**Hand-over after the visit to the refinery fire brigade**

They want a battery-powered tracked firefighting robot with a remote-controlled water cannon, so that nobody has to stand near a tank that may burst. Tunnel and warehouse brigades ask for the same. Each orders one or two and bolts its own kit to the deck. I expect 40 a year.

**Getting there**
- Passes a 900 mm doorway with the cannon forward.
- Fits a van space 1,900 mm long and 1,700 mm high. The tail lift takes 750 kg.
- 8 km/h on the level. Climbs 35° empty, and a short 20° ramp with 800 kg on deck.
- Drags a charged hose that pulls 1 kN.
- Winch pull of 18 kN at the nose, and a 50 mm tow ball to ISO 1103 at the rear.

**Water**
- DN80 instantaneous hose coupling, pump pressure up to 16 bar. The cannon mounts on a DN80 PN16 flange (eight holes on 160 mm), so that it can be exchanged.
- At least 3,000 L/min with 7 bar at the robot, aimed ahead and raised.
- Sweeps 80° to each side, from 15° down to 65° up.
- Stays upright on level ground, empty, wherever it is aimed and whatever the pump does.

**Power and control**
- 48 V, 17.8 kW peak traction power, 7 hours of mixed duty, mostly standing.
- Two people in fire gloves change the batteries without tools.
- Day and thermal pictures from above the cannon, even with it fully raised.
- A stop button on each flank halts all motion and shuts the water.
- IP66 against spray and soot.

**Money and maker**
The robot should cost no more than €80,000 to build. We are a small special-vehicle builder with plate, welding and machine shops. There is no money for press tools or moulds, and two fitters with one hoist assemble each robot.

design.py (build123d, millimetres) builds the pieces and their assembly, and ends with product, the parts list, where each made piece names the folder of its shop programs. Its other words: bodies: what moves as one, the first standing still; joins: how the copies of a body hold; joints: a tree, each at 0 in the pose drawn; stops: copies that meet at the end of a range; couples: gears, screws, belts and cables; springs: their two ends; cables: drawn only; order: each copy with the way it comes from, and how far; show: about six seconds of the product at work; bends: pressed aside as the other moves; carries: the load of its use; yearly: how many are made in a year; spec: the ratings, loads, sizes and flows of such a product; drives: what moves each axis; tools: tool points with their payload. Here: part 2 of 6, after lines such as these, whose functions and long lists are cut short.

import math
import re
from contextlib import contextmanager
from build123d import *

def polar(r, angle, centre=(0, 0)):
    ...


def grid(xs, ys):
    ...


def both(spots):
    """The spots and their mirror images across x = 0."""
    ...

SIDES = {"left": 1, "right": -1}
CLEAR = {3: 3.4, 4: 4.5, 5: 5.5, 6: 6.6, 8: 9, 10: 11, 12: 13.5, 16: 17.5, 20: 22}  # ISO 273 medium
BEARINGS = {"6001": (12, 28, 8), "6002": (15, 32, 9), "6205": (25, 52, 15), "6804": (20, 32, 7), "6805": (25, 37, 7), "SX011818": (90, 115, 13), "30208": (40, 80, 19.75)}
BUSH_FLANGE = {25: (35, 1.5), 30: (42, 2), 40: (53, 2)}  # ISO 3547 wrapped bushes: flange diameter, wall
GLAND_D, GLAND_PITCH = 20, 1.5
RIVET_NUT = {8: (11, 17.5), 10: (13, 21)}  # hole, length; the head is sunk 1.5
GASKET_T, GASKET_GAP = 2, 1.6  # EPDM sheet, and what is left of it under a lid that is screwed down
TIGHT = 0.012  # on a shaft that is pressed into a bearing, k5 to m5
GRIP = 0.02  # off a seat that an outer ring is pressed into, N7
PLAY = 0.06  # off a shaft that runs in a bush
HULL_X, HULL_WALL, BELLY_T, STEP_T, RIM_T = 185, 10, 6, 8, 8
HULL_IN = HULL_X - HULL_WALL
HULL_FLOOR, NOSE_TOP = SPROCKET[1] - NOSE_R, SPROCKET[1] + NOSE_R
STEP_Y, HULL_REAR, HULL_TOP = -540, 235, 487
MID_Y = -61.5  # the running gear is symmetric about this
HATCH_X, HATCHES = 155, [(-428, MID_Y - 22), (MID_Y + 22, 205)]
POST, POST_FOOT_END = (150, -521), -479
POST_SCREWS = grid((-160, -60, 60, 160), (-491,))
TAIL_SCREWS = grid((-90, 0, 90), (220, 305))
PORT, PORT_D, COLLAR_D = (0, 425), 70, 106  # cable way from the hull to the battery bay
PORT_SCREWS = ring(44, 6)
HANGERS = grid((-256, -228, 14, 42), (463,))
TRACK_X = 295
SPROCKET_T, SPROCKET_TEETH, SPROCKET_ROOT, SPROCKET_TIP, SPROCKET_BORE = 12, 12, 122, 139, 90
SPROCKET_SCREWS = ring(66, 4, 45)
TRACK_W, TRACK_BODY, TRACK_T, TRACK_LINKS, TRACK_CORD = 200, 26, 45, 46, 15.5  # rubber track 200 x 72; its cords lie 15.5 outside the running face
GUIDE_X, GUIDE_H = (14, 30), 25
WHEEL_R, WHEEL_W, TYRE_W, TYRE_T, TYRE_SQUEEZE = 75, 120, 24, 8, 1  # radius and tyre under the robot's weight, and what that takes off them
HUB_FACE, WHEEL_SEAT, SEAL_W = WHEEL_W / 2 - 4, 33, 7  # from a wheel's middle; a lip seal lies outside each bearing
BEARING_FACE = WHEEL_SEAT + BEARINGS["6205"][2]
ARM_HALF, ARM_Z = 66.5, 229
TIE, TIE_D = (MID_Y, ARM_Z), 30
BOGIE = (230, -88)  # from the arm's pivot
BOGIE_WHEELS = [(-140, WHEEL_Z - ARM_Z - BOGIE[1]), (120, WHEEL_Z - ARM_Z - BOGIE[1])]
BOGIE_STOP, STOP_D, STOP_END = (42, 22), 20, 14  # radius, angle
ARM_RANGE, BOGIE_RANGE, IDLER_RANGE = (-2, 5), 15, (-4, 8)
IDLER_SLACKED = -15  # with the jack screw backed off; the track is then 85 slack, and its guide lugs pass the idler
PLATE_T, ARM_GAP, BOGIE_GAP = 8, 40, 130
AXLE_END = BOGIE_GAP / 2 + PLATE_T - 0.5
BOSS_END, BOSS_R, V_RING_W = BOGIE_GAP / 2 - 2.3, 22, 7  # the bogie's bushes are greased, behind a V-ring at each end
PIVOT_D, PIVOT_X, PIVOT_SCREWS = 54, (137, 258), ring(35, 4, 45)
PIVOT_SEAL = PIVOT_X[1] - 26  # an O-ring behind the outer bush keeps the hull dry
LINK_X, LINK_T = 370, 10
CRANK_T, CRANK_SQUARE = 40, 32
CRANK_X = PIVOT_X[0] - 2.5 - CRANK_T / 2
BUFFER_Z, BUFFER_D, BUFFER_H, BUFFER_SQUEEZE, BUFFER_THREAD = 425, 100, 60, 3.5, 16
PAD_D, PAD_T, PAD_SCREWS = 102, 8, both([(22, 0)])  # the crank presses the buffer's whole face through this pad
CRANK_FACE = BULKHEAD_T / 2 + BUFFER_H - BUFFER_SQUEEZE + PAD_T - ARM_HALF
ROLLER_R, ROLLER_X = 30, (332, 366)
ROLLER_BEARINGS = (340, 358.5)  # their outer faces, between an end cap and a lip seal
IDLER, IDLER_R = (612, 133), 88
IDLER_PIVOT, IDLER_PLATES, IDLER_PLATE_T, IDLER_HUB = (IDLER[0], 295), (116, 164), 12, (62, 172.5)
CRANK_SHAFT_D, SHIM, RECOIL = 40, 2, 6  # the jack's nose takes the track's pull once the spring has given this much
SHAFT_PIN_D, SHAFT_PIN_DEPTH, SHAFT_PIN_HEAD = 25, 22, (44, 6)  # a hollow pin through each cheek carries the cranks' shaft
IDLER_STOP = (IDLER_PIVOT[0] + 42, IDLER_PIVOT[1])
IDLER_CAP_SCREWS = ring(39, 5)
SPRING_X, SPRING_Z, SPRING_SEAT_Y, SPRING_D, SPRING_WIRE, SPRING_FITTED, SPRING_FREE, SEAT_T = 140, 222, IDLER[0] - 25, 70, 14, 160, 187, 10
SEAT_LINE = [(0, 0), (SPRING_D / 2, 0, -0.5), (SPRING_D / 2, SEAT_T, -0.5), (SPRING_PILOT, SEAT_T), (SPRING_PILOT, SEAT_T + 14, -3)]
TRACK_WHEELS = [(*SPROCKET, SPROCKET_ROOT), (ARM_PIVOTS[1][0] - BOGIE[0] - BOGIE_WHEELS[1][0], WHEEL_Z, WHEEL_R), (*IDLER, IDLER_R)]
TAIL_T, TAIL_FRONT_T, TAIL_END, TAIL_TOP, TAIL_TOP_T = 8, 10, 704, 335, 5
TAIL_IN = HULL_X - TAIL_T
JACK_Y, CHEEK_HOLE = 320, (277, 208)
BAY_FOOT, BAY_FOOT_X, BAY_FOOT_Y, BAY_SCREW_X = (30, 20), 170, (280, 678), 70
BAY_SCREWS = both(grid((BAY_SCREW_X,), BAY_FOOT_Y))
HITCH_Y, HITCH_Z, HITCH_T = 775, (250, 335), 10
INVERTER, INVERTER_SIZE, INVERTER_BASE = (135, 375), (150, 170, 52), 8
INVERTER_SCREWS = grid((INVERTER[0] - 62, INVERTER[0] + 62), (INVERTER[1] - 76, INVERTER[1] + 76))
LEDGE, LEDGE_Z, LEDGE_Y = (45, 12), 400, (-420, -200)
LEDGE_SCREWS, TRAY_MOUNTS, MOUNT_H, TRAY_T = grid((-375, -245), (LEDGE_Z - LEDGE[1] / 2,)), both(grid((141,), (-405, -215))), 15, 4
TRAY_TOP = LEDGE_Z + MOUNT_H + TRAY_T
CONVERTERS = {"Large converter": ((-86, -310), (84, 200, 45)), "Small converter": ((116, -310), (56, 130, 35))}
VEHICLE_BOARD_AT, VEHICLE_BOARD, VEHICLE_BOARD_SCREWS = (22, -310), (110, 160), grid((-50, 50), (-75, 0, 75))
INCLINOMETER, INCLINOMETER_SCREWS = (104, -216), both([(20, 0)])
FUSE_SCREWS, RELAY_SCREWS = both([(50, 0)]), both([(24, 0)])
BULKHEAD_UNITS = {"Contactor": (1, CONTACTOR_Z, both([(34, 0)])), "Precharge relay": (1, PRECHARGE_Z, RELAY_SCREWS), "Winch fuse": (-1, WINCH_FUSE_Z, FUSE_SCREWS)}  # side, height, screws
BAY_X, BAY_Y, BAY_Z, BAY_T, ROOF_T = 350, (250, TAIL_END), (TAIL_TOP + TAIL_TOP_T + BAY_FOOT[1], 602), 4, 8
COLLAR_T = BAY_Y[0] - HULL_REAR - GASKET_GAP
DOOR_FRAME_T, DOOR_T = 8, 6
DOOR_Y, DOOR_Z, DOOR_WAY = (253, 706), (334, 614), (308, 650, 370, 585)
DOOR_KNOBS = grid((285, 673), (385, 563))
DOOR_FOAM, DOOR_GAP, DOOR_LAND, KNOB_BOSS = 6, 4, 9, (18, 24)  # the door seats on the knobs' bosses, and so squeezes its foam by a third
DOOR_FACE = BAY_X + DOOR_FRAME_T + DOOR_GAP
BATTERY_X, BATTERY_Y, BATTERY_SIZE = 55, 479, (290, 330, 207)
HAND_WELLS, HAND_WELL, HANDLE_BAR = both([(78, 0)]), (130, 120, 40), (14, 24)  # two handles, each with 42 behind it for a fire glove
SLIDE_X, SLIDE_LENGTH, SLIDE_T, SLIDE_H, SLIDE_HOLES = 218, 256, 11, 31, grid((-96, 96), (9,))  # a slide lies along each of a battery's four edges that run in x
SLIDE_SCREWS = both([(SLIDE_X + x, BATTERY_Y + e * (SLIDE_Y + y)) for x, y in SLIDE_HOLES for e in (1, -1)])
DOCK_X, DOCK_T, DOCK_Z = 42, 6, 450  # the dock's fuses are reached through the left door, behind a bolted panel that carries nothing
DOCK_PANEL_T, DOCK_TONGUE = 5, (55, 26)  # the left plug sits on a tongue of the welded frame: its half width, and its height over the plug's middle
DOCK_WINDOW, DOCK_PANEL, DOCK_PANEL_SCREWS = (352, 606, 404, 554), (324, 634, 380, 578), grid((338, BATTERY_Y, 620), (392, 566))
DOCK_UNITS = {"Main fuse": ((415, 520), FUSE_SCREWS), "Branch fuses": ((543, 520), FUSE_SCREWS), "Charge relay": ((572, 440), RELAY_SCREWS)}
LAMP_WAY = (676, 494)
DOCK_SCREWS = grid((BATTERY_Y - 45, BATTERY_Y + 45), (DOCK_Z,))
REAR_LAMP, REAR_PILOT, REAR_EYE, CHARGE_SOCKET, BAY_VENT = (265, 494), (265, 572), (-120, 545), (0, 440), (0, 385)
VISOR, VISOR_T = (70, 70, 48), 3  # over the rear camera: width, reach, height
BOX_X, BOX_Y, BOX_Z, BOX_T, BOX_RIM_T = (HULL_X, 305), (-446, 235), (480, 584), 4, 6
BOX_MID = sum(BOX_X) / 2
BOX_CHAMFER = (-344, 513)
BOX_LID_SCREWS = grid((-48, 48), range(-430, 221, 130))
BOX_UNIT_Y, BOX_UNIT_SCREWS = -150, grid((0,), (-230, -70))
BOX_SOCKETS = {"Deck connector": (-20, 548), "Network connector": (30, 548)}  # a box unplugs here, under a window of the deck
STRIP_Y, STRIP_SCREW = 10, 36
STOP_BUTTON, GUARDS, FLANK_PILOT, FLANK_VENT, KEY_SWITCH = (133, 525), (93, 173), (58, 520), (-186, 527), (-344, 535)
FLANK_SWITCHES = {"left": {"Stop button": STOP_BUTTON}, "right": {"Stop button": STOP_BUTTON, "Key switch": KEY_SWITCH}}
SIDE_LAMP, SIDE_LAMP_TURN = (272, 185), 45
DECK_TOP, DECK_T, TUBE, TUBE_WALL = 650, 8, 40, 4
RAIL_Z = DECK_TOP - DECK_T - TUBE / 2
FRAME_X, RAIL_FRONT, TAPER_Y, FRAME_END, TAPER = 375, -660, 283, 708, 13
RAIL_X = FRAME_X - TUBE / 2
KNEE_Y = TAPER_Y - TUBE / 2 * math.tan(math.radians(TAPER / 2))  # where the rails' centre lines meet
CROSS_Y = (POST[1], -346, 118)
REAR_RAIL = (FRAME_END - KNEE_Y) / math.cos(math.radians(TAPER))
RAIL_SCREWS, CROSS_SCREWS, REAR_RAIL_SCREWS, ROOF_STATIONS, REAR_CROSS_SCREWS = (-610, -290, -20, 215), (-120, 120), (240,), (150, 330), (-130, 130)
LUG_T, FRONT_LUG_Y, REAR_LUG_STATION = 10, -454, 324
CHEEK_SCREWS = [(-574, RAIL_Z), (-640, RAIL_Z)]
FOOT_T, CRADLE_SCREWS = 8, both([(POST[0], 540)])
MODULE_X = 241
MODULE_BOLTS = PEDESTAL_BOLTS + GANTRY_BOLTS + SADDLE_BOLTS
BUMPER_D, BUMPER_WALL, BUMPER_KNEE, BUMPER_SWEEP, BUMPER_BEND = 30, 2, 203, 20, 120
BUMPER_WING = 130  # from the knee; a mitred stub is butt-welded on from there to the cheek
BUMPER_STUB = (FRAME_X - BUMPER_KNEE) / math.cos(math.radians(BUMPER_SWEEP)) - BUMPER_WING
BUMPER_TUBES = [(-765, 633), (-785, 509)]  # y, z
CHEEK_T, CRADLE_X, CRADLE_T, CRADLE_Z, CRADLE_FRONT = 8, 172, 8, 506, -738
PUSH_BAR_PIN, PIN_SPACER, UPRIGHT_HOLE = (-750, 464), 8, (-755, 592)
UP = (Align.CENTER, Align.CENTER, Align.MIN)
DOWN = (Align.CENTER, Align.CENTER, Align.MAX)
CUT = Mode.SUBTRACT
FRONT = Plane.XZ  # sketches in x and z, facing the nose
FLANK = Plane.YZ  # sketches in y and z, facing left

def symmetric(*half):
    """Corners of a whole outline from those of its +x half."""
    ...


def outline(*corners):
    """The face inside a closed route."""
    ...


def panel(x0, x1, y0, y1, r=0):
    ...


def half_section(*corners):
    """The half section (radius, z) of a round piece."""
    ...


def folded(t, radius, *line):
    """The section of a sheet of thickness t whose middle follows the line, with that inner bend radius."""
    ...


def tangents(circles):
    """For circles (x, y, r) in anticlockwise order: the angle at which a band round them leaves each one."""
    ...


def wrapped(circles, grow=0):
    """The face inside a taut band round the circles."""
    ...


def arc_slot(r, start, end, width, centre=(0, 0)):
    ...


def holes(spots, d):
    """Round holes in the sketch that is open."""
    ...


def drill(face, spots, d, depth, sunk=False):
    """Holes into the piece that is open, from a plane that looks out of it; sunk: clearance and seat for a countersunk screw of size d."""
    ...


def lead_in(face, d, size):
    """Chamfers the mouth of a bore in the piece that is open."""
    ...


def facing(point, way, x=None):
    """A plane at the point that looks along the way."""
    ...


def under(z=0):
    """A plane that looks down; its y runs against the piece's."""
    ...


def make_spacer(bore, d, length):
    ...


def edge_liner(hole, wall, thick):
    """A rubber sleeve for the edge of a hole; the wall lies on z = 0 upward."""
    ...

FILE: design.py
def make_sprocket():
    tooth = outline((SPROCKET_ROOT - 3, -16), (SPROCKET_TIP, -6.8, 3), (SPROCKET_TIP, 6.8, 3), (SPROCKET_ROOT - 3, 16))
    with BuildPart() as sprocket:
        with BuildSketch() as rim:
            Circle(SPROCKET_ROOT)  # the track's links lie on it
            with PolarLocations(0, SPROCKET_TEETH):
                add(tooth)
            fillet([v for v in rim.vertices() if math.hypot(v.X, v.Y) < SPROCKET_ROOT + 1], 4)
            holes([(0, 0)], SPROCKET_BORE)
            holes(SPROCKET_SCREWS, CLEAR[12])
        extrude(amount=SPROCKET_T / 2, both=True)
    return sprocket.part


# Running gear

def track_stations():
    """Where each half link lies on the running face: locations whose z points outward, counted from a sprocket tooth that points forward."""
    leave, runs = tangents(TRACK_WHEELS), []
    for k, (y, z, r) in enumerate(TRACK_WHEELS):
        sweep, (ny, nz, nr) = (leave[k] - leave[k - 1]) % 360, TRACK_WHEELS[(k + 1) % 3]
        runs.append((math.radians(sweep) * (r + TRACK_CORD), lambda f, y=y, z=z, r=r, a=leave[k - 1], sweep=sweep: (*polar(r, a + f * sweep, (y, z)), a + f * sweep)))
        p, q = polar(r, leave[k], (y, z)), polar(nr, leave[k], (ny, nz))
        runs.append((math.dist(p, q), lambda f, p=p, q=q, a=leave[k]: (p[0] + f * (q[0] - p[0]), p[1] + f * (q[1] - p[1]), a)))
    length, start = sum(run[0] for run in runs), math.radians((180 - leave[-1]) % 360) * (TRACK_WHEELS[0][2] + TRACK_CORD)
    stations = []
    for k in range(2 * TRACK_LINKS):
        s = (start + k * length / (2 * TRACK_LINKS)) % length
        for run, where in runs:
            if s <= run:
                stations.append(where(s / run))
                break
            s -= run
    return [facing((0, y, z), (0, *polar(1, a))).location for y, z, a in stations]


def make_track():
    stations = track_stations()
    with BuildPart() as link:
        for s in SIDES.values():
            with BuildSketch(Plane.XY.offset(TRACK_BODY - 9)):
                add(outline(*[(s * x, y) for x, y in ((15, -24), (52, -24), (56, -28), (96, -28), (96, 14), (58, 14), (50, 33), (15, 33))]))
            with BuildSketch(Plane.XY.offset(TRACK_T)):
                add(outline(*[(s * x, y) for x, y in ((18, -18), (52, -18), (56, -22), (86, -22), (86, 8), (55, 8), (47, 27), (18, 27))]))
            loft(ruled=True)  # cleat
            with Locations((s * 54, 0, TRACK_T)):
                Box(3, 70, 5, align=DOWN, mode=CUT)  # sipe
            with BuildSketch(FLANK.offset(s * GUIDE_X[0])):
                add(outline((-16, 3), (-7, -GUIDE_H), (7, -GUIDE_H), (16, 3)))
            extrude(amount=s * (GUIDE_X[1] - GUIDE_X[0]))  # guide lug
    with BuildPart() as track:
        with BuildSketch(FLANK):
            add(wrapped(TRACK_WHEELS, TRACK_BODY))
            add(wrapped(TRACK_WHEELS), mode=CUT)
        extrude(amount=TRACK_W / 2, both=True)
        with Locations(*stations[0::2]):
            Box(2 * GUIDE_X[0] - 4, 38, 2 * TRACK_BODY + 4, mode=CUT)  # windows for the sprocket's teeth
        with Locations(*stations[1::2]):
            add(link.part)
        Box(TRACK_W, 2000, 10, align=DOWN, mode=CUT)  # the cleats flatten on the ground
    return track.part


def spool(r):
    """The half section of a wheel whose two rims straddle the guide lugs."""
    half, inner = WHEEL_W / 2, WHEEL_W / 2 - TYRE_W
    side = [(22, WHEEL_SEAT), (26 - GRIP / 2, WHEEL_SEAT), (26 - GRIP / 2, HUB_FACE, -0.5), (r - 10, HUB_FACE), (r - 7, half), (r, half, -0.5), (r, inner, -0.5), (34, inner)]
    return half_section(*side, *[(u, -z, *c) for u, z, *c in side[::-1]])


def make_road_wheel():
    with BuildPart() as wheel:
        revolve(spool(WHEEL_R - TYRE_T), Axis.Z)
    return wheel.part


def make_tyre():
    with BuildPart() as tyre:
        revolve(half_section((WHEEL_R - TYRE_T, -TYRE_W / 2), (WHEEL_R + TYRE_SQUEEZE, -TYRE_W / 2, 2), (WHEEL_R + TYRE_SQUEEZE, TYRE_W / 2, 2), (WHEEL_R - TYRE_T, TYRE_W / 2)), Axis.Z)
    return tyre.part


def make_idler():
    with BuildPart() as idler:
        revolve(spool(IDLER_R), Axis.Z)
        drill(Plane.XY.offset(HUB_FACE), IDLER_CAP_SCREWS, 5, TYRE_W - 4)
    return idler.part


def make_idler_cap():
    with BuildPart() as cap:
        revolve(half_section((24, 0), (46, 0), (46, 4, -0.5), (31, 4), (31, 20, -2), (0, 20), (0, 17), (24, 17)), Axis.Z)
        drill(Plane.XY.offset(4), IDLER_CAP_SCREWS, CLEAR[5], 4)
    return cap.part


def make_wheel_axle():
    with BuildPart() as axle:
        side = [(15, WHEEL_SEAT, -0.5), (12.5 + TIGHT / 2, WHEEL_SEAT), (12.5 + TIGHT / 2, BEARING_FACE), (12.48, BEARING_FACE + 1), (12.48, AXLE_END, -1), (0, AXLE_END)]
        revolve(half_section(*[(r, -z, *c) for r, z, *c in side[::-1]], *side), Axis.Z)
        for end in (Plane.XY.offset(AXLE_END), under(-AXLE_END)):
            drill(end, [(0, 0)], 10, 26)
    return axle.part


def make_bogie_pin():
    half, r = BOGIE_GAP / 2, 15 - PLAY / 2
    with BuildPart() as pin:
        revolve(half_section((0, -AXLE_END), (12.48, -AXLE_END, -1), (12.48, -half), (r, -half, -0.5), (r, half, -0.5), (12.48, half), (12.48, AXLE_END, -1), (0, AXLE_END)), Axis.Z)
        for end in (Plane.XY.offset(AXLE_END), under(-AXLE_END)):
            drill(end, [(0, 0)], 10, 26)
    return pin.part


def make_bogie_stop():
    half, r = BOGIE_GAP / 2, STOP_END / 2 - 0.1
    with BuildPart() as bar:
        revolve(half_section((0, -AXLE_END), (r, -AXLE_END, -0.5), (r, -half), (STOP_D / 2, -half), (STOP_D / 2, half), (r, half), (r, AXLE_END, -0.5), (0, AXLE_END)), Axis.Z)
    return bar.part


def make_bogie_plate():
    (y0, z), (y1, _) = BOGIE_WHEELS
    with BuildPart() as plate:
        with BuildSketch(FLANK):
            add(outline((y0 - 24, z - 33, 28), (0, -30, 200), (y1 + 24, z - 34, 28), (y1 + 33, z + 23, 28), (30, 36, 200), (y0 - 33, z + 23, 28)))
            holes([(0, 0), *BOGIE_WHEELS], 25)
            holes([polar(*BOGIE_STOP)], STOP_END)
        extrude(amount=PLATE_T / 2, both=True)
    return plate.part


def make_arm_plate():
    y, z = BOGIE
    with BuildPart() as plate:
        with BuildSketch(FLANK):
            add(outline((-61, -33, 6), (105, -31, 60), (y - 22, z - 36, 30), (y + 40, z - 30, 30), (y + 68, z + 8, 20), (y + 42, z + 52, 20), (y - 25, z + 58, 60), (112, 30, 60), (-61, 40, 6)))
            holes([(0, 0)], 50.4)
            holes([BOGIE], 44.4)
            holes([(82, -1), (158, -38)], 38)
            add(arc_slot(BOGIE_STOP[0], BOGIE_STOP[1] - BOGIE_RANGE + 0.6, BOGIE_STOP[1] + BOGIE_RANGE - 0.6, STOP_D + 1, BOGIE), mode=CUT)
            add(arc_slot(ARM_HALF, 180 - ARM_RANGE[1], 180 - ARM_RANGE[0], TIE_D + 0.2), mode=CUT)  # the tie bar stops the arm
        extrude(amount=PLATE_T / 2, both=True)
    return plate.part


def make_arm_shaft():
    start, r, end = CRANK_X - CRANK_T / 2 + 0.5, 20 - PLAY / 2, LINK_X + LINK_T + 1.8
    with BuildPart() as shaft:
        revolve(half_section((0, start), (r, start, -1), (r, PIVOT_X[1] + 2.2), (25, PIVOT_X[1] + 2.2, -0.5), (25, 334, -2), (18, 334), (18, LINK_X - 0.5, -0.5), (12.5 - PLAY / 2, LINK_X - 0.5), (12.5 - PLAY / 2, end, -0.5), (0, end)), Axis.Z)
        with BuildSketch(Plane.XY.offset(start)):
            Circle(CRANK_SQUARE)
            Rectangle(CRANK_SQUARE - 0.05, CRANK_SQUARE - 0.05, mode=CUT)
        extrude(amount=CRANK_T - 0.5, mode=CUT)  # square for the crank
        for face in (Plane.XY.offset(end), under(start)):
            drill(face, [(0, 0)], 10, 26)
    return shaft.part


def bushed_tube(shaft, z0, z1):
    r = shaft / 2 + BUSH_FLANGE[shaft][1]
    return half_section((r, z0, -0.5), (r + 5, z0, -0.5), (r + 5, z1, -0.5), (r, z1, -0.5))


BOSS_NIPPLE, HUB_NIPPLE = facing((BOSS_R, 0, 0), (1, 0, 0)), facing((CRANK_SHAFT_D / 2 + 7, 0, 94), (1, 0, 0))


def make_arm_boss():
    with BuildPart() as boss:
        revolve(bushed_tube(30, -BOSS_END, BOSS_END), Axis.Z)
        drill(BOSS_NIPPLE, [(0, 0)], 6, 7)
    return boss.part


def make_v_ring():
    """It is stretched over the boss, and its lip presses on the bogie plate at z = 0."""
    r = BOSS_R - 0.6
    with BuildPart() as v_ring:
        revolve(half_section((r, -V_RING_W), (r + 4, -V_RING_W), (r + 4, -3.5), (r + 1.2, -2.8), (r + 5, -0.4), (r + 4.6, 0.3), (r, -2)), Axis.Z)
    return v_ring.part


def make_pivot_housing():
    r = PIVOT_D / 2
    with BuildPart() as housing:
        revolve(half_section((22, PIVOT_X[0], -0.5), (r, PIVOT_X[0], -1), (r, 177.5), (r - 2, 177.5), (r - 2, 181.5), (r, 181.5), (r, HULL_X), (44, HULL_X, -0.5), (44, HULL_X + 8, -0.5), (r, HULL_X + 8), (r, PIVOT_X[1], -0.5), (22, PIVOT_X[1], -0.5),
                             (22, PIVOT_SEAL - 2), (20.2, PIVOT_SEAL - 2), (20.2, PIVOT_X[0] + 26), (22, PIVOT_X[0] + 26)), Axis.Z)
        drill(Plane.XY.offset(HULL_X + 8), PIVOT_SCREWS, CLEAR[8], 8)
    return housing.part


PAD_SEAT = facing((CRANK_FACE, BUFFER_Z - ARM_Z, 0), (-1, 0, 0))


def make_spring_crank():
    high = BUFFER_Z - ARM_Z
    with BuildPart() as crank:
        with BuildSketch():
            add(outline((-33, -33, 20), (33, -33, 20), (33, high, 40), (CRANK_FACE + 18, high + 36, 6), (CRANK_FACE, high + 36, 4), (CRANK_FACE, high - 60, 40), (-33, 20, 20)))
            Rectangle(CRANK_SQUARE, CRANK_SQUARE, mode=CUT)
        extrude(amount=CRANK_T / 2, both=True)
        drill(PAD_SEAT, PAD_SCREWS, 6, 12)
    return crank.part


def make_buffer_pad():
    with BuildPart() as pad:
        Cylinder(PAD_D / 2, PAD_T, align=UP)
        drill(Plane.XY.offset(PAD_T), PAD_SCREWS, 6, PAD_T, sunk=True)
    return pad.part


def make_rubber_spring():
    r, stud = BUFFER_D / 2, BUFFER_THREAD
    with BuildPart() as spring:
        revolve(half_section((0, stud), (stud / 2, stud), (stud / 2, 0), (r, 0), (r, BUFFER_H, 4), (0, BUFFER_H)), Axis.Z)
    return spring.part


def roller_centre():
    """The return roller touches the upper run from below."""
    a = math.radians(tangents(TRACK_WHEELS)[-1])
    return MID_Y, IDLER[1] + (IDLER_R - ROLLER_R - (MID_Y - IDLER[0]) * math.cos(a)) / math.sin(a)


def make_link_plate():
    post = roller_centre()[1] - ARM_Z
    with BuildPart() as link:
        with BuildSketch(FLANK):
            add(outline(*symmetric((ARM_HALF + 34, -32, 30), (ARM_HALF + 34, 30, 30), (20, 44, 10), (20, post + 20, 19))))
            holes(both([(ARM_HALF, 0)]), 28)
            holes([(0, 0)], CLEAR[10])
            holes([(0, post)], 16)
        extrude(amount=LINK_T / 2, both=True)
    return link.part


def make_tie_bar():
    with BuildPart() as bar:
        revolve(half_section((0, HULL_X), (TIE_D / 2, HULL_X, -1), (TIE_D / 2, LINK_X, -1), (0, LINK_X)), Axis.Z)
        for end in (under(HULL_X), Plane.XY.offset(LINK_X)):
            drill(end, [(0, 0)], 10, 26)
    return bar.part


def make_return_roller():
    (z0, z1), seat, wide = ROLLER_X, 14 - GRIP / 2, BEARINGS["6001"][2]
    low, high = ROLLER_BEARINGS[0] + wide, ROLLER_BEARINGS[1] - wide
    with BuildPart() as roller:
        revolve(half_section((seat, z0, -0.5), (ROLLER_R, z0, -2), (ROLLER_R, z1, -2), (seat, z1, -0.5), (seat, high), (12, high), (12, low), (seat, low)), Axis.Z)
    return roller.part


def make_end_cap():
    with BuildPart() as cap:
        revolve(half_section((0, 0), (14, 0), (14, -4, -0.4), (12.5, -4), (12.5, -1.2), (0, -1.2)), Axis.Z)
    return cap.part


def make_roller_pin():  # its seat is 12 k5
    (z0, z1), end = ROLLER_BEARINGS, LINK_X + LINK_T - 0.5
    with BuildPart() as pin:
        revolve(half_section((0, z0 - 4), (6, z0 - 4, -0.5), (6, z0 - 1.1), (5.75, z0 - 1.1), (5.75, z0), (6.004, z0), (6.004, z1), (8, z1, -0.5), (8, ROLLER_X[1] + 0.5), (10, ROLLER_X[1] + 2.5), (10, LINK_X), (7.98, LINK_X), (7.98, end, -0.5), (0, end)), Axis.Z)
        drill(Plane.XY.offset(end), [(0, 0)], 8, 18)
    return pin.part


# Tail and tensioners

def make_tail_cheek():
    front = HULL_REAR + TAIL_FRONT_T
    with BuildPart() as cheek:
        with BuildSketch(FLANK):
            add(outline((front, HULL_FLOOR), (410, HULL_FLOOR, 30), (560, 255, 30), (TAIL_END, 255), (TAIL_END, TAIL_TOP), (front, TAIL_TOP)))
            holes([IDLER_PIVOT], SHAFT_PIN_D)  # reamed in line after welding
            holes([IDLER_STOP], 10)
            holes([CHEEK_HOLE], CLEAR[12])
        extrude(amount=TAIL_T / 2, both=True)
    return cheek.part


def make_tail_front():
    with BuildPart() as plate:
        with BuildSketch(FRONT.offset(-HULL_REAR)):
            add(panel(-HULL_X, HULL_X, HULL_FLOOR, TAIL_TOP, 2))
            holes(TAIL_SCREWS, 10)
        extrude(amount=-TAIL_FRONT_T)
    return plate.part


def make_tail_top():
    with BuildPart() as plate:
        with BuildSketch(Plane.XY.offset(TAIL_TOP)):
            add(panel(-HULL_X + 4, HULL_X - 4, HULL_REAR + 4, TAIL_END, 2))
            add(panel(-90, 90, 420, 660, 30), mode=CUT)
            with Locations(*BAY_SCREWS):
                SlotCenterToCenter(6, CLEAR[8], rotation=90, mode=CUT)  # the bay slides in these as its collar is drawn to the hull
        extrude(amount=TAIL_TOP_T)
    return plate.part


def make_jack_plate():
    with BuildPart() as plate:
        with BuildSketch(FRONT.offset(-JACK_Y)):
            add(panel(-TAIL_IN, TAIL_IN, HULL_FLOOR, TAIL_TOP))
            holes(both([(SPRING_X, SPRING_Z)]), CLEAR[16])
            holes([(0, 260)], 80)
        extrude(amount=-TAIL_FRONT_T)
    return plate.part


def make_tail_end():
    with BuildPart() as plate:
        with BuildSketch(FRONT.offset(-TAIL_END)):
            add(panel(-HULL_X, HULL_X, HITCH_Z[0] - 8, HITCH_Z[1] + HITCH_T + 8, 8))
        extrude(amount=-TAIL_T)
    return plate.part


def make_hitch_plate():
    with BuildPart() as plate:
        with BuildSketch():
            add(outline(*symmetric((70, TAIL_END + TAIL_T), (20, HITCH_Y + 24, 22))))
            holes([(0, HITCH_Y)], 25.5)
        extrude(amount=HITCH_T)
    return plate.part


def make_tow_eye():
    with BuildPart() as eye:
        with BuildSketch(FLANK):
            add(outline((0, -40), (58, -14, 18), (58, 14, 18), (0, 40)))
            holes([(32, 0)], 25)
        extrude(amount=HITCH_T / 2, both=True)
    return eye.part


def make_tow_ball():  # ball 50 to ISO 1103
    low = HITCH_Z[0] - HITCH_Z[1] - HITCH_T
    with BuildPart() as ball:
        revolve(half_section((0, low - 24), (10, low - 24, -1), (10, low + 1), (12.5, low + 1), (12.5, 0), (22, 0), (22, 6), (14, 10, 4), (14, 35), (0, 35)), Axis.Z)
        with Locations((0, 0, 47)):
            Sphere(25)
    return ball.part


def make_idler_crank():
    y, z = IDLER[0] - IDLER_PIVOT[0], IDLER[1] - IDLER_PIVOT[1]
    seat = SPRING_SEAT_Y - IDLER_PIVOT[0]
    with BuildPart() as crank:
        with BuildSketch(FLANK):
            add(wrapped([(0, 0, 36), (42, -2, 23)]))
            add(outline((seat, 0), (seat, -110), (y - 34, z - 32, 28), (y + 36, z - 32, 28), (60, -2)))
            holes([(0, 0)], CRANK_SHAFT_D + 14.4)
            holes([(y, z)], 40.4)
            add(arc_slot(IDLER_STOP[0] - IDLER_PIVOT[0], 0.6 - IDLER_RANGE[1], -IDLER_SLACKED, 11), mode=CUT)
        extrude(amount=IDLER_PLATE_T / 2, both=True)
    return crank.part


def make_crank_hub():
    with BuildPart() as hub:
        revolve(bushed_tube(CRANK_SHAFT_D, *IDLER_HUB), Axis.Z)
        drill(HUB_NIPPLE, [(0, 0)], 6, 7)
    return hub.part


def make_crank_shaft():
    collar, r, half = IDLER_HUB[0] - 2.3, (CRANK_SHAFT_D - PLAY) / 2, TAIL_IN - SHIM
    with BuildPart() as shaft:
        revolve(half_section((0, -half), (r, -half, -1), (r, -collar), (24, -collar, -0.5), (24, collar, -0.5), (r, collar), (r, half, -1), (0, half)), Axis.Z)
        for end in (Plane.XY.offset(half), under(-half)):
            drill(end, [(0, 0)], SHAFT_PIN_D, SHAFT_PIN_DEPTH)
            lead_in(end, SHAFT_PIN_D, 0.5)
            drill(end, [(0, 0)], 12, SHAFT_PIN_DEPTH + 26)
    return shaft.part


def make_shaft_pin():  # it takes 9.6 kN at peak drive with 80 MPa in bending and 48 on the cheek; the screw through it only clamps
    (head, thick), r, tip = SHAFT_PIN_HEAD, (SHAFT_PIN_D - PLAY) / 2, 2 - TAIL_T - SHIM - SHAFT_PIN_DEPTH
    with BuildPart() as pin:
        revolve(half_section((CLEAR[12] / 2, tip), (r, tip, -1), (r, 0), (head / 2, 0, -0.5), (head / 2, thick, -1), (CLEAR[12] / 2, thick)), Axis.Z)
    return pin.part


def make_shim_pack():  # made up to the gap that the welded tail leaves
    return make_spacer(SHAFT_PIN_D + 1, 52, SHIM)


def make_idler_axle():
    hub, inner, end = TRACK_X - HUB_FACE, TRACK_X - BEARING_FACE, TRACK_X + BEARING_FACE - 0.5
    with BuildPart() as axle:
        revolve(half_section((0, 104), (20, 104, -1), (20, hub - 12), (16, hub - 4), (16, inner, -0.8), (12.5 + TIGHT / 2, inner), (12.5 + TIGHT / 2, end, -1), (0, end)), Axis.Z)
        drill(Plane.XY.offset(end), [(0, 0)], 10, 26)
    return axle.part


def make_spring_seat():
    with BuildPart() as seat:
        revolve(half_section(*SEAT_LINE, (0, SEAT_T + 14)), Axis.Z)
    return seat.part


def make_jack_seat():
    nose = SEAT_T + SPRING_FITTED - 14 - RECOIL
    with BuildPart() as seat:
        revolve(half_section(*SEAT_LINE, (13, SEAT_T + 14), (13, nose, -1), (0, nose)), Axis.Z)
        drill(under(), [(0, 0)], 16, 24)
    return seat.part


def make_tension_spring():  # 318 N a millimetre: its 8.6 kN hold the track's rated pull off the stop; drawn as its envelope
    with BuildPart() as spring:
        Cylinder(SPRING_D / 2, SPRING_FITTED, align=UP)
        Hole(SPRING_D / 2 - SPRING_WIRE)
    return spring.part


# Electrics in the hull

def make_inverter():
    long, high, deep = INVERTER_SIZE
    with BuildPart() as inverter:
        with BuildSketch():
            RectangleRounded(long, high, 6)
            holes([(y - INVERTER[0], z - INVERTER[1]) for y, z in INVERTER_SCREWS], CLEAR[6])
        extrude(amount=INVERTER_BASE)
        with BuildSketch():
            RectangleRounded(long - 8, high - 36, 10)
        extrude(amount=deep - 10)
        with GridLocations(26, 0, 5, 1):
            Cylinder(9, deep, align=UP)  # battery and motor terminals
    return inverter.part


def make_contactor():
    with BuildPart() as contactor:
        with BuildSketch():
            SlotOverall(82, 16)
            holes(BULKHEAD_UNITS["Contactor"][2], CLEAR[5])
        extrude(amount=6)
        Cylinder(27, 60, align=UP)
        with GridLocations(28, 0, 2, 1):
            Cylinder(6, 72, align=UP)
    return contactor.part


def covered_holder(long, screws, studs, high):
    """A fuse holder or relay on a flange, with its terminal studs on top."""
    with BuildPart(mode=Mode.PRIVATE) as holder:
        with BuildSketch():
            RectangleRounded(long, 30, 6)
            holes(screws, CLEAR[5])
        extrude(amount=6)
        Box(long - 32, 30, high - 12, align=UP)
        with Locations(*grid(studs, (0,))):
            Cylinder(6, high, align=UP)
    return holder.part


def make_main_fuse():
    return covered_holder(116, FUSE_SCREWS, (-28, 28), 44)


def make_branch_fuses():
    return covered_holder(116, FUSE_SCREWS, (-33, -11, 11, 33), 44)


def make_precharge_relay():
    return covered_holder(64, RELAY_SCREWS, (-9, 9), 44)


def make_charge_relay():
    return make_precharge_relay()


def make_inclinometer():
    with BuildPart() as sensor:
        with BuildSketch():
            RectangleRounded(52, 30, 4)
            holes(INCLINOMETER_SCREWS, CLEAR[4])
        extrude(amount=3)
        Box(30, 30, 12, align=UP)
    return sensor.part


def make_winch_fuse():
    return make_main_fuse()


def make_ledge():
    wide, high = LEDGE
    with BuildPart() as ledge:
        with BuildSketch(Plane.XY.offset(LEDGE_Z)):
            add(panel(HULL_IN - wide, HULL_IN, *LEDGE_Y))
            holes([spot for spot in TRAY_MOUNTS if spot[0] > 0], 6)
        extrude(amount=-high)
        drill(FLANK.offset(HULL_IN), LEDGE_SCREWS, 6, 16)
    return ledge.part


def make_rubber_mount():
    with BuildPart() as mount:
        revolve(half_section((0, -10), (3, -10, -0.5), (3, 0), (10, 0), (10, MOUNT_H), (3, MOUNT_H), (3, MOUNT_H - 8), (0, MOUNT_H - 8)), Axis.Z)
    return mount.part


def converter_screws(name):
    (x, y), (wide, long, _) = CONVERTERS[name]
    return grid((x - wide / 2 + 8, x + wide / 2 - 8), (y - long / 2 + 6, y + long / 2 - 6))


def make_tray():
    with BuildPart() as tray:
        with BuildSketch(Plane.XY.offset(TRAY_TOP)):
            add(panel(3 - HATCH_X, HATCH_X - 3, LEDGE_Y[0] - 4, LEDGE_Y[1] + 4, 10))
            holes(TRAY_MOUNTS, CLEAR[6])
            holes([spot for name in CONVERTERS for spot in converter_screws(name)], 4)
            with Locations(INCLINOMETER):
                holes(INCLINOMETER_SCREWS, 4)
            with Locations(VEHICLE_BOARD_AT):
                holes(VEHICLE_BOARD_SCREWS, 3)
        extrude(amount=-TRAY_T)
    return tray.part


def converter(name):
    centre, (wide, long, high) = CONVERTERS[name]
    with BuildPart(mode=Mode.PRIVATE) as case:
        with BuildSketch():
            with Locations(centre):
                Rectangle(wide, long)
            holes(converter_screws(name), CLEAR[4])
        extrude(amount=3)
        with Locations(centre):
            add(finned_case(wide, long - 26, high))
    return case.part


def make_large_converter():
    return converter("Large converter")


def make_small_converter():
    return converter("Small converter")

def make_vehicle_board():
    return bare_board(VEHICLE_BOARD, VEHICLE_BOARD_SCREWS)


# Battery bay

def make_bay_trough():
    (y0, y1), (z0, z1), t = BAY_Y, BAY_Z, BAY_T
    with BuildPart() as trough:
        with BuildSketch(FLANK):
            add(folded(t, 6, (y0 + t / 2, z1 - ROOF_T), (y0 + t / 2, z0 + t / 2), (y1 - t / 2, z0 + t / 2), (y1 - t / 2, z1 - ROOF_T)))
        extrude(amount=BAY_X, both=True)
        drill(Plane.XY.offset(z0 + t), SLIDE_SCREWS, CLEAR[6], t)
        drill(FRONT.offset(-y0), [PORT], PORT_D, t)
        drill(FRONT.offset(t - y1), both([REAR_LAMP]), CLEAR[10], t)
        drill(FRONT.offset(t - y1), both([REAR_PILOT]), 8, t)
        drill(FRONT.offset(t - y1), [BAY_VENT], 12, t)
        drill(FRONT.offset(t - y1), [REAR_EYE], GLAND_D, t)
        drill(FRONT.offset(t - y1), [CHARGE_SOCKET], 32, t)
    return trough.part


def make_camera_visor():
    wide, reach, high = VISOR
    with BuildPart() as visor:
        with BuildSketch(FRONT):
            add(folded(VISOR_T, 5, (-wide / 2, -high / 2), (-wide / 2, high / 2), (wide / 2, high / 2), (wide / 2, -high / 2)))
        extrude(amount=reach, dir=(0, 1, 0))
        with BuildSketch(FLANK):
            add(outline((reach / 2, -high / 2), (reach, -high / 2), (reach, 0)))
        extrude(amount=wide, both=True, mode=CUT)
    return visor.part


def make_bay_foot():  # it lifts the bay's floor clear of the tracks
    wide, high = BAY_FOOT
    with BuildPart() as foot:
        Box(2 * BAY_FOOT_X, wide, high, align=DOWN)
        drill(under(-high), both([(BAY_SCREW_X, 0)]), 8, high)
    return foot.part


def port_ring(thick, d):
    with BuildPart(mode=Mode.PRIVATE) as washer:
        with BuildSketch():
            Circle(COLLAR_D / 2)
            holes([(0, 0)], PORT_D)
            holes(PORT_SCREWS, d)
        extrude(amount=thick)
    return washer.part


def make_port_collar():
    return port_ring(COLLAR_T, 6)


def make_port_gasket():
    return port_ring(GASKET_T, CLEAR[6])


def make_port_liner():
    return edge_liner(PORT_D, BAY_Y[0] + BAY_T - HULL_REAR + HULL_WALL, 3)


def on_rear_rail(s, station, across=0):
    """A spot (x, y) on a tapering rear rail, measured from its knee."""
    sin, cos = math.sin(math.radians(TAPER)), math.cos(math.radians(TAPER))
    return s * (RAIL_X - station * sin + across * cos), KNEE_Y + station * cos + across * sin


def make_bay_roof():
    with BuildPart() as roof:
        with BuildSketch(Plane.XY.offset(BAY_Z[1])):
            add(panel(-BAY_X, BAY_X, *BAY_Y))
            holes(both([on_rear_rail(1, station) for station in ROOF_STATIONS]), 8)
            holes(SLIDE_SCREWS, CLEAR[6])
        extrude(amount=-ROOF_T)
    return roof.part


def dock_wall():
    (y0, y1), low, high = (BAY_Y[0] + BAY_T, BAY_Y[1] - BAY_T), BAY_Z[0] + BAY_T, BAY_Z[1] - ROOF_T
    return outline((y0, low, -10), (y1, low, -10), (y1, high), (y0, high))


def plug_holes():
    """The dock plug's window and screws, in the sketch that is open."""
    add(panel(BATTERY_Y - 32, BATTERY_Y + 32, DOCK_Z - 16, DOCK_Z + 16, 3), mode=CUT)
    holes(DOCK_SCREWS, CLEAR[5])


def make_dock_plate():
    with BuildPart() as plate:
        with BuildSketch(FLANK):
            add(dock_wall())
            plug_holes()
            holes([LAMP_WAY], 20)
            holes([(y + u, z) for (y, z), screws in DOCK_UNITS.values() for u, _ in screws], 5)
        extrude(amount=DOCK_T / 2, both=True)
    return plate.part


def make_dock_frame():
    (y0, y1, z0, z1), (half, high) = DOCK_WINDOW, DOCK_TONGUE
    tongue = [(BATTERY_Y - half, z0), (BATTERY_Y - half, DOCK_Z + high), (BATTERY_Y + half, DOCK_Z + high), (BATTERY_Y + half, z0)]
    with BuildPart() as frame:
        with BuildSketch(FLANK):
            add(dock_wall())
            add(outline(*[(*c, 10) for c in ((y0, z0), *tongue, (y1, z0), (y1, z1), (y0, z1))]), mode=CUT)
            plug_holes()
            holes([LAMP_WAY], 20)
            holes(DOCK_PANEL_SCREWS, 5)
        extrude(amount=DOCK_T / 2, both=True)
    return frame.part


def make_dock_panel():
    with BuildPart() as cover:
        with BuildSketch(FLANK):
            add(panel(*DOCK_PANEL, 8))
            with Locations((BATTERY_Y, DOCK_Z)):
                RectangleRounded(104, 36, 6, mode=CUT)  # it lifts off over the plug and its screws
        extrude(amount=DOCK_PANEL_T)
        drill(FLANK.offset(DOCK_PANEL_T), DOCK_PANEL_SCREWS, 5, DOCK_PANEL_T, sunk=True)  # flush toward the battery
    return cover.part


def make_door_frame():
    with BuildPart() as frame:
        with BuildSketch(FLANK):
            add(panel(*BAY_Y, *BAY_Z, 6))
            add(panel(*DOOR_WAY, 6), mode=CUT)
            holes(DOOR_KNOBS, KNOB_BOSS[0] + 0.3)
        extrude(amount=DOOR_FRAME_T / 2, both=True)
    return frame.part


def knob_boss_blank():
    d, long = KNOB_BOSS
    return half_section((0, -long), (d / 2, -long, -0.5), (d / 2, 0, -0.5), (0, 0))


def make_knob_boss():  # blind, so that no water follows the knob's thread
    with BuildPart() as boss:
        revolve(knob_boss_blank(), Axis.Z)
        drill(Plane.XY, [(0, 0)], 8, 16)
    return boss.part


def make_door_gasket():  # closed-cell EPDM foam
    y0, y1, z0, z1 = DOOR_WAY
    with BuildPart() as gasket:
        with BuildSketch(FLANK):
            add(panel(y0 - DOOR_LAND, y1 + DOOR_LAND, z0 - DOOR_LAND, z1 + DOOR_LAND, 6 + DOOR_LAND))
            add(panel(*DOOR_WAY, 6), mode=CUT)
        extrude(amount=DOOR_FOAM / 2, both=True)
    return gasket.part


def make_door():
    (y0, y1), (z0, z1) = DOOR_Y, DOOR_Z
    with BuildPart() as door:
        with BuildSketch(FLANK):
            add(outline((y0 + 16, z0, 36), (y1 - 16, z0, 36), (y1 - 16, 425, 10), (y1, 438, 10), (y1, 510, 10), (y1 - 16, 523, 10), (y1 - 16, z1, 36), (380, z1, 30), (345, z1 - 14, 30),
                        (y0 + 16, z1 - 14, 24), (y0 + 16, 523, 10), (y0, 510, 10), (y0, 438, 10), (y0 + 16, 425, 10)))
            holes(DOOR_KNOBS, CLEAR[8])
        extrude(amount=DOOR_T / 2, both=True)
    return door.part


def make_star_knob():
    with BuildPart() as knob:
        revolve(half_section((0, -16), (4, -16, -0.6), (4, 0), (9, 0), (8, 14), (0, 14)), Axis.Z)
        with BuildSketch(Plane.XY.offset(13)):
            add(outline(*[c for a in (90, 210, 330) for c in ((*polar(34, a), 4), (*polar(11, a + 60), 14))]))
        extrude(amount=13)
    return knob.part


def make_battery_slide():
    half = SLIDE_LENGTH / 2
    with BuildPart() as slide:
        with BuildSketch():
            add(panel(-half, half, -28, 18))
        extrude(amount=SLIDE_T)
        with BuildSketch():
            add(outline(*symmetric((half - 20, 0), (half, 6), (half, 18))))  # its wall leads the battery in
        extrude(amount=SLIDE_H)
        drill(under(), [(x, -y) for x, y in SLIDE_HOLES], 6, 20)
    return slide.part


def make_battery():
    (long, wide, high), (hand, well_high, well_deep), (bar, bar_high) = BATTERY_SIZE, HAND_WELL, HANDLE_BAR
    with BuildPart() as battery:
        with BuildSketch(FLANK):
            RectangleRounded(wide, high, 10)
        extrude(amount=long)
        with BuildSketch(FLANK.offset(long)), Locations(*HAND_WELLS):
            RectangleRounded(hand, well_high, 12)
        extrude(amount=-well_deep, mode=CUT)
        with BuildSketch(), Locations(*[(long, y) for y, _ in HAND_WELLS]):
            add(outline((0, -hand / 2 - 10), (bar + 2, -hand / 2 - 10, 8), (bar + 2, hand / 2 + 10, 8), (0, hand / 2 + 10), (0, hand / 2), (2, hand / 2), (2, -hand / 2), (0, -hand / 2)))
        extrude(amount=bar_high / 2, both=True)  # handles
        with BuildSketch(FLANK.offset(long)), Locations(*grid((0,), (-80, 80))):
            RectangleRounded(280, 24, 8)
        extrude(amount=DOOR_FACE - 0.5 - BATTERY_X - long)  # buffers, which the door stops
        with Locations((0, 0, DOCK_Z - BAY_Z[0] - BAY_T - SLIDE_T - high / 2)):
            Box(24, 56, 24, mode=CUT)  # socket for the dock's plug
    return battery.part


def make_dock_plug():
    with BuildPart() as plug:
        with BuildSketch():
            RectangleRounded(108, 40, 6)
            holes(both([(45, 0)]), 5)
        extrude(amount=-10)
        with BuildSketch(Plane.XY.offset(-22)):
            RectangleRounded(55.6, 23.6, 3)
        extrude(amount=22 + BATTERY_X - DOCK_X + 11)
    return plug.part


def make_charge_socket():
    with BuildPart() as socket:
        revolve(half_section((0, -30), (16, -30, -1), (16, 0), (23, 0), (23, 5), (20, 5), (20, 22, 4), (0, 22)), Axis.Z)
    return socket.part


# Side boxes

def box_profile(inset=0):
    (y0, y1), (z0, z1) = BOX_Y, BOX_Z
    return [(y0 + inset, z1), (y0 + inset, BOX_CHAMFER[1] + inset * 0.73), (BOX_CHAMFER[0] + inset * 0.16, z0 + inset), (y1 - inset, z0 + inset), (y1 - inset, z1)]


def box_wall():
    return outline(*[(*c, 10 * (0 < k < 4)) for k, c in enumerate(box_profile())])


def make_side_box_floor():
    with BuildPart() as floor:
        with BuildSketch(FLANK):
            add(folded(BOX_T, 6, *box_profile(BOX_T / 2)))
        extrude(amount=(BOX_X[1] - BOX_X[0]) / 2 - BOX_T, both=True)
        drill(Plane.XY.offset(BOX_Z[0] + BOX_T), BOX_UNIT_SCREWS, CLEAR[6], BOX_T)
        drill(Plane.XY.offset(BOX_Z[0] + BOX_T), both([(SIDE_LAMP[0] - BOX_MID, SIDE_LAMP[1])]), 10, BOX_T)
        drill(Plane.XY.offset(BOX_Z[0] + BOX_T), grid((0,), (STRIP_Y - STRIP_SCREW, STRIP_Y + STRIP_SCREW)), 4, BOX_T)
    return floor.part


def flank_panel(side):
    with BuildPart(mode=Mode.PRIVATE) as wall:
        with BuildSketch(FLANK):
            add(box_wall())
            holes(list(FLANK_SWITCHES[side].values()), 22.3)
            holes([FLANK_PILOT], 8)
            holes([FLANK_VENT], 12)
        extrude(amount=BOX_T / 2, both=True)
    return wall.part


def make_left_flank_panel():
    return flank_panel("left")


def make_right_flank_panel():
    return flank_panel("right")


def make_side_box_inner():
    with BuildPart() as wall:
        with BuildSketch(FLANK):
            add(box_wall())
            for (y0, z), (y1, _) in zip(HANGERS[::2], HANGERS[1::2]):
                add(outline((y0 - 16, BOX_Z[0] + 1), (y0 - 16, z - 14, 6), (y1 + 16, z - 14, 6), (y1 + 16, BOX_Z[0] + 1)))
            holes(HANGERS, CLEAR[8])
            holes(BOX_SOCKETS.values(), GLAND_D)
        extrude(amount=BOX_T / 2, both=True)
    return wall.part


def box_top(open_):
    half = (BOX_X[1] - BOX_X[0]) / 2
    face = panel(-half, half, *BOX_Y, 4)
    return face - panel(20 - half, half - 20, BOX_Y[0] + 16, BOX_Y[1] - 16, 8) if open_ else face


def make_side_box_rim():
    with BuildPart() as rim:
        with BuildSketch():
            add(box_top(True))
            holes(BOX_LID_SCREWS, 5)
        extrude(amount=BOX_RIM_T)
    return rim.part


def make_side_box_gasket():
    with BuildPart() as gasket:
        with BuildSketch():
            add(box_top(True))
            holes(BOX_LID_SCREWS, CLEAR[5])
        extrude(amount=GASKET_T)
    return gasket.part


def make_side_box_lid():
    with BuildPart() as lid:
        with BuildSketch():
            add(box_top(False))
            holes(BOX_LID_SCREWS, CLEAR[5])
        extrude(amount=BOX_T)
    return lid.part


def make_button_guard():
    with BuildPart() as guard:
        with BuildSketch(FRONT):
            add(outline((0, -38), (44, -30, 14), (44, 30, 14), (0, 38)))
            add(panel(12, 32, -18, 18, 6), mode=CUT)
        extrude(amount=BOX_T / 2, both=True)
    return guard.part


def make_stop_button():
    with BuildPart() as button:
        revolve(half_section((0, -42), (11, -42), (11, 0), (15, 0), (15, 11, 1), (9, 11), (9, 20), (20, 20, 1.5), (20, 39, 9), (0, 39)), Axis.Z)
    return button.part


def make_key_switch():
    with BuildPart() as switch:
        revolve(half_section((0, -42), (11, -42), (11, 0), (27, 0), (27, 5, 2), (21, 5), (21, 3), (0, 3)), Axis.Z)
        with BuildSketch(Plane.XY.offset(3)):
            SlotOverall(34, 7)
        extrude(amount=9)
    return switch.part


def make_panel_nut():
    with BuildPart() as nut:
        with BuildSketch():
            RegularPolygon(13.5, 6, major_radius=False)
            Circle(11, mode=CUT)
        extrude(amount=6)
    return nut.part


def make_vent_plug():
    with BuildPart() as plug:
        revolve(half_section((0, -9), (6, -9, -0.6), (6, 0), (9, 0), (9, 10, 3), (0, 10)), Axis.Z)
    return plug.part


def make_terminal_strip():
    with BuildPart() as strip:
        Box(20, 2 * STRIP_SCREW + 12, 4, align=UP)
        Box(20, 2 * STRIP_SCREW - 12, 16, align=UP)
        drill(Plane.XY.offset(4), grid((0,), (-STRIP_SCREW, STRIP_SCREW)), CLEAR[4], 4)
    return strip.part


def make_blanking_plug():
    with BuildPart() as plug:
        revolve(half_section((0, -8), (5, -8, -0.6), (5, 0), (7.5, 0), (7.5, 4, 1), (0, 4)), Axis.Z)
    return plug.part


def finned_case(wide, long, high, fixings=()):
    with BuildPart(mode=Mode.PRIVATE) as case:
        Box(wide, long, high, align=UP)
        with Locations((0, 0, high)), GridLocations(10, 0, int(wide // 10) - 1, 1):
            Box(5, long, 12, mode=CUT)
        if fixings:
            drill(under(), [(x, -y) for x, y in fixings], 6, 12)
    return case.part


def make_computer():
    return finned_case(72, 220, 62, [(x, y - BOX_UNIT_Y) for x, y in BOX_UNIT_SCREWS])


def make_ethernet_switch():
    return finned_case(70, 190, 44, [(x, y - BOX_UNIT_Y) for x, y in BOX_UNIT_SCREWS])


# Lamps. The housing's back stands on z = 0 and the light leaves along z.

def lamp_body(wide, high, deep, lens, side_screws):
    with BuildPart(mode=Mode.PRIVATE) as body:
        with BuildSketch():
            RectangleRounded(wide - 24, high - 14, 8)
        extrude(amount=deep - 14)
        with BuildSketch(Plane.XY.offset(deep - 14)):
            RectangleRounded(wide, high, 12)
        extrude(amount=14)
        with BuildSketch(Plane.XY.offset(deep)):
            RectangleRounded(*lens, 6)
        extrude(amount=-6, mode=CUT)
        with Locations((0, 0, deep)), Locations(*both(grid((wide / 2 - 6.5,), side_screws) + grid((lens[0] / 2 - 9,), (high / 2 - 4.3, 4.3 - high / 2)))):
            Cylinder(2.6, 1.5, align=UP)  # the bezel's screws
    return body.part


def lamp_lens(lens, deep, rows):
    with BuildPart(mode=Mode.PRIVATE) as glass:
        with BuildSketch(Plane.XY.offset(deep - 6)):
            RectangleRounded(*lens, 6)
        extrude(amount=3)
        with Locations((0, 0, deep - 3)), GridLocations(lens[0] / 2 - 2, lens[1] / 2 - 2, 2, rows):
            Cone(lens[0] / 4 - 2, 8, 2.5, align=UP)
        with Locations((0, 0, deep - 3)), GridLocations(0, lens[1] / 2 - 2, 1, rows):
            Cylinder(2.4, 2.5, align=UP)  # the reflector's screws
    return glass.part


def make_work_lamp():
    with BuildPart() as lamp:
        add(lamp_body(104, 90, 52, (74, 72), (-15, 15)))
        Cylinder(5, 20, align=DOWN)
    return lamp.part


def make_work_lamp_lens():
    return lamp_lens((74, 72), 52, 2)


def make_side_lamp():
    with BuildPart() as lamp:
        add(lamp_body(112, 60, 50, (84, 44), (0,)))
        with BuildSketch(FRONT.offset(-20)), Locations((0, 18)):
            Circle(13)
        extrude(amount=-42)
        with BuildSketch(FRONT.offset(-62)), Locations((0, 18)):
            Circle(5)
        extrude(amount=-18)
    return lamp.part


def make_side_lamp_lens():
    return lamp_lens((84, 44), 50, 1)


def make_marker_lamp():
    with BuildPart() as lamp:
        with BuildSketch():
            RectangleRounded(20, 80, 5)
        extrude(amount=36)
        with Locations((0, 0, 36)), GridLocations(0, 12, 1, 6):
            Cone(4.5, 2.5, 2, align=UP)
        Cylinder(5, 20, align=DOWN)
    return lamp.part


# Upper frame and deck. Tubes lie along z with their top toward y.

def square_tube(z0, z1, start=0, end=0, wall=TUBE_WALL):
    """Square tube between two saw cuts, whose mitres lean toward x."""
    lean = [TUBE * math.tan(math.radians(a)) for a in (start, end)]
    with BuildPart(mode=Mode.PRIVATE) as tube:
        with BuildSketch(Plane.XY.offset(z0 - TUBE)):
            RectangleRounded(TUBE, TUBE, wall + 1)
            RectangleRounded(TUBE - 2 * wall, TUBE - 2 * wall, 1, mode=CUT)
        extrude(amount=z1 - z0 + 2 * TUBE)
        with BuildSketch(FRONT):
            add(outline((-TUBE, z0 - lean[0]), (TUBE, z0 + lean[0]), (TUBE, z1 + lean[1]), (-TUBE, z1 - lean[1])))
        extrude(amount=TUBE, both=True, mode=Mode.INTERSECT)
    return tube.part


def tube_holes(way, stations, d, depth=TUBE_WALL):
    drill(facing(Vector(way) * (TUBE / 2), way, (0, 0, 1)), grid(stations, (0,)), d, depth)


def rivet_holes(way, stations, d):
    """Countersunk holes for rivet nuts in the tube that is open."""
    r = RIVET_NUT[d][0] / 2
    tube_holes(way, stations, 2 * r)
    with Locations(facing(Vector(way) * (TUBE / 2), way, (0, 0, 1))), Locations(*grid(stations, (0,))):
        Cone(0, r + 1.5, r + 1.5, align=DOWN, mode=CUT)


def side_rail(s):
    with BuildPart(mode=Mode.PRIVATE) as rail:
        add(square_tube(RAIL_FRONT, KNEE_Y, 0, -s * TAPER / 2))
        rivet_holes((0, 1, 0), RAIL_SCREWS, 8)
        rivet_holes((-s, 0, 0), [y for y, _ in CHEEK_SCREWS], 10)
    return rail.part


def make_left_rail():
    return side_rail(1)


def make_right_rail():
    return side_rail(-1)


def rear_rail(s):
    with BuildPart(mode=Mode.PRIVATE) as rail:
        add(square_tube(0, REAR_RAIL, s * TAPER / 2, -s * TAPER))
        rivet_holes((0, 1, 0), REAR_RAIL_SCREWS, 8)
        tube_holes((0, 1, 0), ROOF_STATIONS, 16)
        tube_holes((0, -1, 0), ROOF_STATIONS, CLEAR[8])
    return rail.part


def make_left_rear_rail():
    return rear_rail(1)


def make_right_rear_rail():
    return rear_rail(-1)


def make_cross_member():
    with BuildPart() as member:
        add(square_tube(TUBE - FRAME_X, FRAME_X - TUBE))
        rivet_holes((0, 1, 0), CROSS_SCREWS, 8)
    return member.part


def rear_cross_half():
    return RAIL_X - (FRAME_END - TUBE / 2 - KNEE_Y) * math.tan(math.radians(TAPER)) - TUBE / 2 / math.cos(math.radians(TAPER))


def make_rear_cross_member():
    with BuildPart() as member:
        add(square_tube(-rear_cross_half(), rear_cross_half(), TAPER, -TAPER))
        rivet_holes((0, 1, 0), REAR_CROSS_SCREWS, 8)
    return member.part


def make_post():
    with BuildPart() as post:
        add(square_tube(HULL_TOP + FOOT_T, RAIL_Z - TUBE / 2))
        tube_holes((0, -1, 0), [CRADLE_SCREWS[0][1]], 16.5)  # for the sleeve that keeps the bolt from crushing it
        tube_holes((0, 1, 0), [CRADLE_SCREWS[0][1]], CLEAR[10])
    return post.part


def make_post_foot():
    with BuildPart() as foot:
        with BuildSketch(Plane.XY.offset(HULL_TOP)):
            add(panel(-HULL_X + 4, HULL_X - 4, POST[1] - TUBE / 2, POST_FOOT_END, 4))
            holes(POST_SCREWS, CLEAR[8])
        extrude(amount=FOOT_T)
    return foot.part


def make_lifting_lug():
    with BuildPart() as lug:
        with BuildSketch(FLANK):
            add(outline((0, -10, 4), (90, -10, 4), (90, 28, 6), (0, 73, 16)))
            holes([(18, 44)], 15)
        extrude(amount=LUG_T)
    return lug.part


def deck_rows():
    """The deck's screws, tube by tube: rails, rear rails, cross members."""
    rails = [grid((s * RAIL_X,), RAIL_SCREWS) for s in SIDES.values()] + [[on_rear_rail(s, station) for station in REAR_RAIL_SCREWS] for s in SIDES.values()]
    return rails + [grid(CROSS_SCREWS, (y,)) for y in CROSS_Y] + [grid(REAR_CROSS_SCREWS, (FRAME_END - TUBE / 2,))]


def deck_screws():
    return sum(deck_rows(), [])


def make_deck():
    rear = FRAME_X - (FRAME_END - TAPER_Y) * math.tan(math.radians(TAPER))
    windows = [((22, -320), (162, -320), (162, -210), (26, -196)), ((212, -245), (324, -245), (305, -158), (204, -158)), ((88, -70), (208, -70), (115, 90), (12, 90)),
               ((272, -78), (322, -78), (322, 80), (184, 80)), ((76, 405), (190, 405), (126, 528), (14, 528)), ((176, 565), (245, 565), (222, 645), (125, 645))]
    anchors = both(grid((MODULE_X,), (-665, -570, -488, 285)) + [(68, -574), (312, -135), (320, 316), (106, 365)])
    with BuildPart() as deck:
        with BuildSketch(Plane.XY.offset(DECK_TOP)):
            add(outline(*symmetric((170, -630, 30), (170, -728, 20), (255, -728, 40), (FRAME_X - 1, -672, 10), (FRAME_X - 1, TAPER_Y, 20), (rear - 1, FRAME_END, 6))))
            with Locations(*both([(172, -415), (172, 190)])):
                SlotOverall(256, 82, mode=CUT)
            for corners in windows:
                for s in SIDES.values():
                    add(outline(*[(s * x, y, 12) for x, y in corners]), mode=CUT)
            for y, half, tip in ((-158, 80, 10), (278, 96, 448)):
                add(outline((-half, y, 12), (half, y, 12), (0, tip, 12)), mode=CUT)
            with Locations(*both([(146, -170), (146, 325)])):
                RectangleRounded(60, 28, 3, mode=CUT)
            holes(both(grid((197, 279), (-665, -283, -103, 285, 463)) + [(252, -608), (197, -488), (0, -576), (0, 565)]), 22)
            holes(anchors, 16)
            holes(MODULE_BOLTS, 16)
        extrude(amount=-DECK_T)
        drill(Plane.XY.offset(DECK_TOP), deck_screws(), 8, DECK_T, sunk=True)
        drill(Plane.XY.offset(DECK_TOP), [(x, y + e * 16) for x, y in anchors for e in (1, -1)], 5, DECK_T, sunk=True)
    return deck.part


def make_deck_nut():
    with BuildPart() as nut:
        revolve(half_section((6, 0.2 - DECK_T), (8.04, 0.2 - DECK_T, -0.5), (8.04, 0), (12, 0), (12, 8, -1), (6, 8)), Axis.Z)
    return nut.part


# Bumper and winch

def bumper_y(x):
    """How far a bumper tube has swept back at x."""
    return max(0, x - BUMPER_KNEE) * math.tan(math.radians(BUMPER_SWEEP))


def bumper_end(s):
    """The plane of a bent tube's end."""
    x, y = polar(1, BUMPER_SWEEP)
    return facing((s * (BUMPER_KNEE + BUMPER_WING * x), BUMPER_WING * y, 0), (s * x, y, 0), (-s * y, x, 0))


def make_bumper_tube():
    with BuildPart() as tube:
        with BuildLine():
            FilletPolyline(bumper_end(-1).origin, (-BUMPER_KNEE, 0), (BUMPER_KNEE, 0), bumper_end(1).origin, radius=BUMPER_BEND)
        with BuildSketch(bumper_end(-1)):
            Circle(BUMPER_D / 2)
            Circle(BUMPER_D / 2 - BUMPER_WALL, mode=CUT)
        sweep()
    return tube.part


def make_bumper_stub():
    with BuildPart() as stub:
        with BuildSketch():
            Circle(BUMPER_D / 2)
            Circle(BUMPER_D / 2 - BUMPER_WALL, mode=CUT)
        extrude(amount=BUMPER_STUB + BUMPER_D)
        split(bisect_by=Plane.XY.offset(BUMPER_STUB).rotated((0, -BUMPER_SWEEP, 0)), keep=Keep.BOTTOM)
    return stub.part


def make_bumper_cheek():
    (y0, z0), (y1, z1) = [(y + bumper_y(FRAME_X), z) for y, z in BUMPER_TUBES]
    with BuildPart() as cheek:
        with BuildSketch(FLANK):
            add(outline((-558, z0 + 17, 4), (y0 - 19, z0 + 17, 10), (y1 - 23, z1 - 19, 14), (y1 + 18, z1 - 19, 16), (-655, 560, 60), (-615, 600, 20), (-558, 600, 8)))
            holes(CHEEK_SCREWS, CLEAR[10])
        extrude(amount=CHEEK_T / 2, both=True)
    return cheek.part


def make_bumper_upright():
    (y0, z0), (y1, z1) = BUMPER_TUBES
    with BuildPart() as upright:
        with BuildSketch(FLANK):
            add(outline((y0, z0 + 16), (y0 + 32, z0 + 16, 6), (y1 + 66, 545, 20), (-560, 525, 6), (-560, 494, 6), (-715, 488, 20), (-748, 412, 10), (y1, 470, 20), (y1, z1)))
            holes(BUMPER_TUBES, BUMPER_D + 0.4)
            holes([PUSH_BAR_PIN], CLEAR[16])
            holes([UPRIGHT_HOLE], CLEAR[10])
        extrude(amount=CHEEK_T / 2, both=True)
    return upright.part
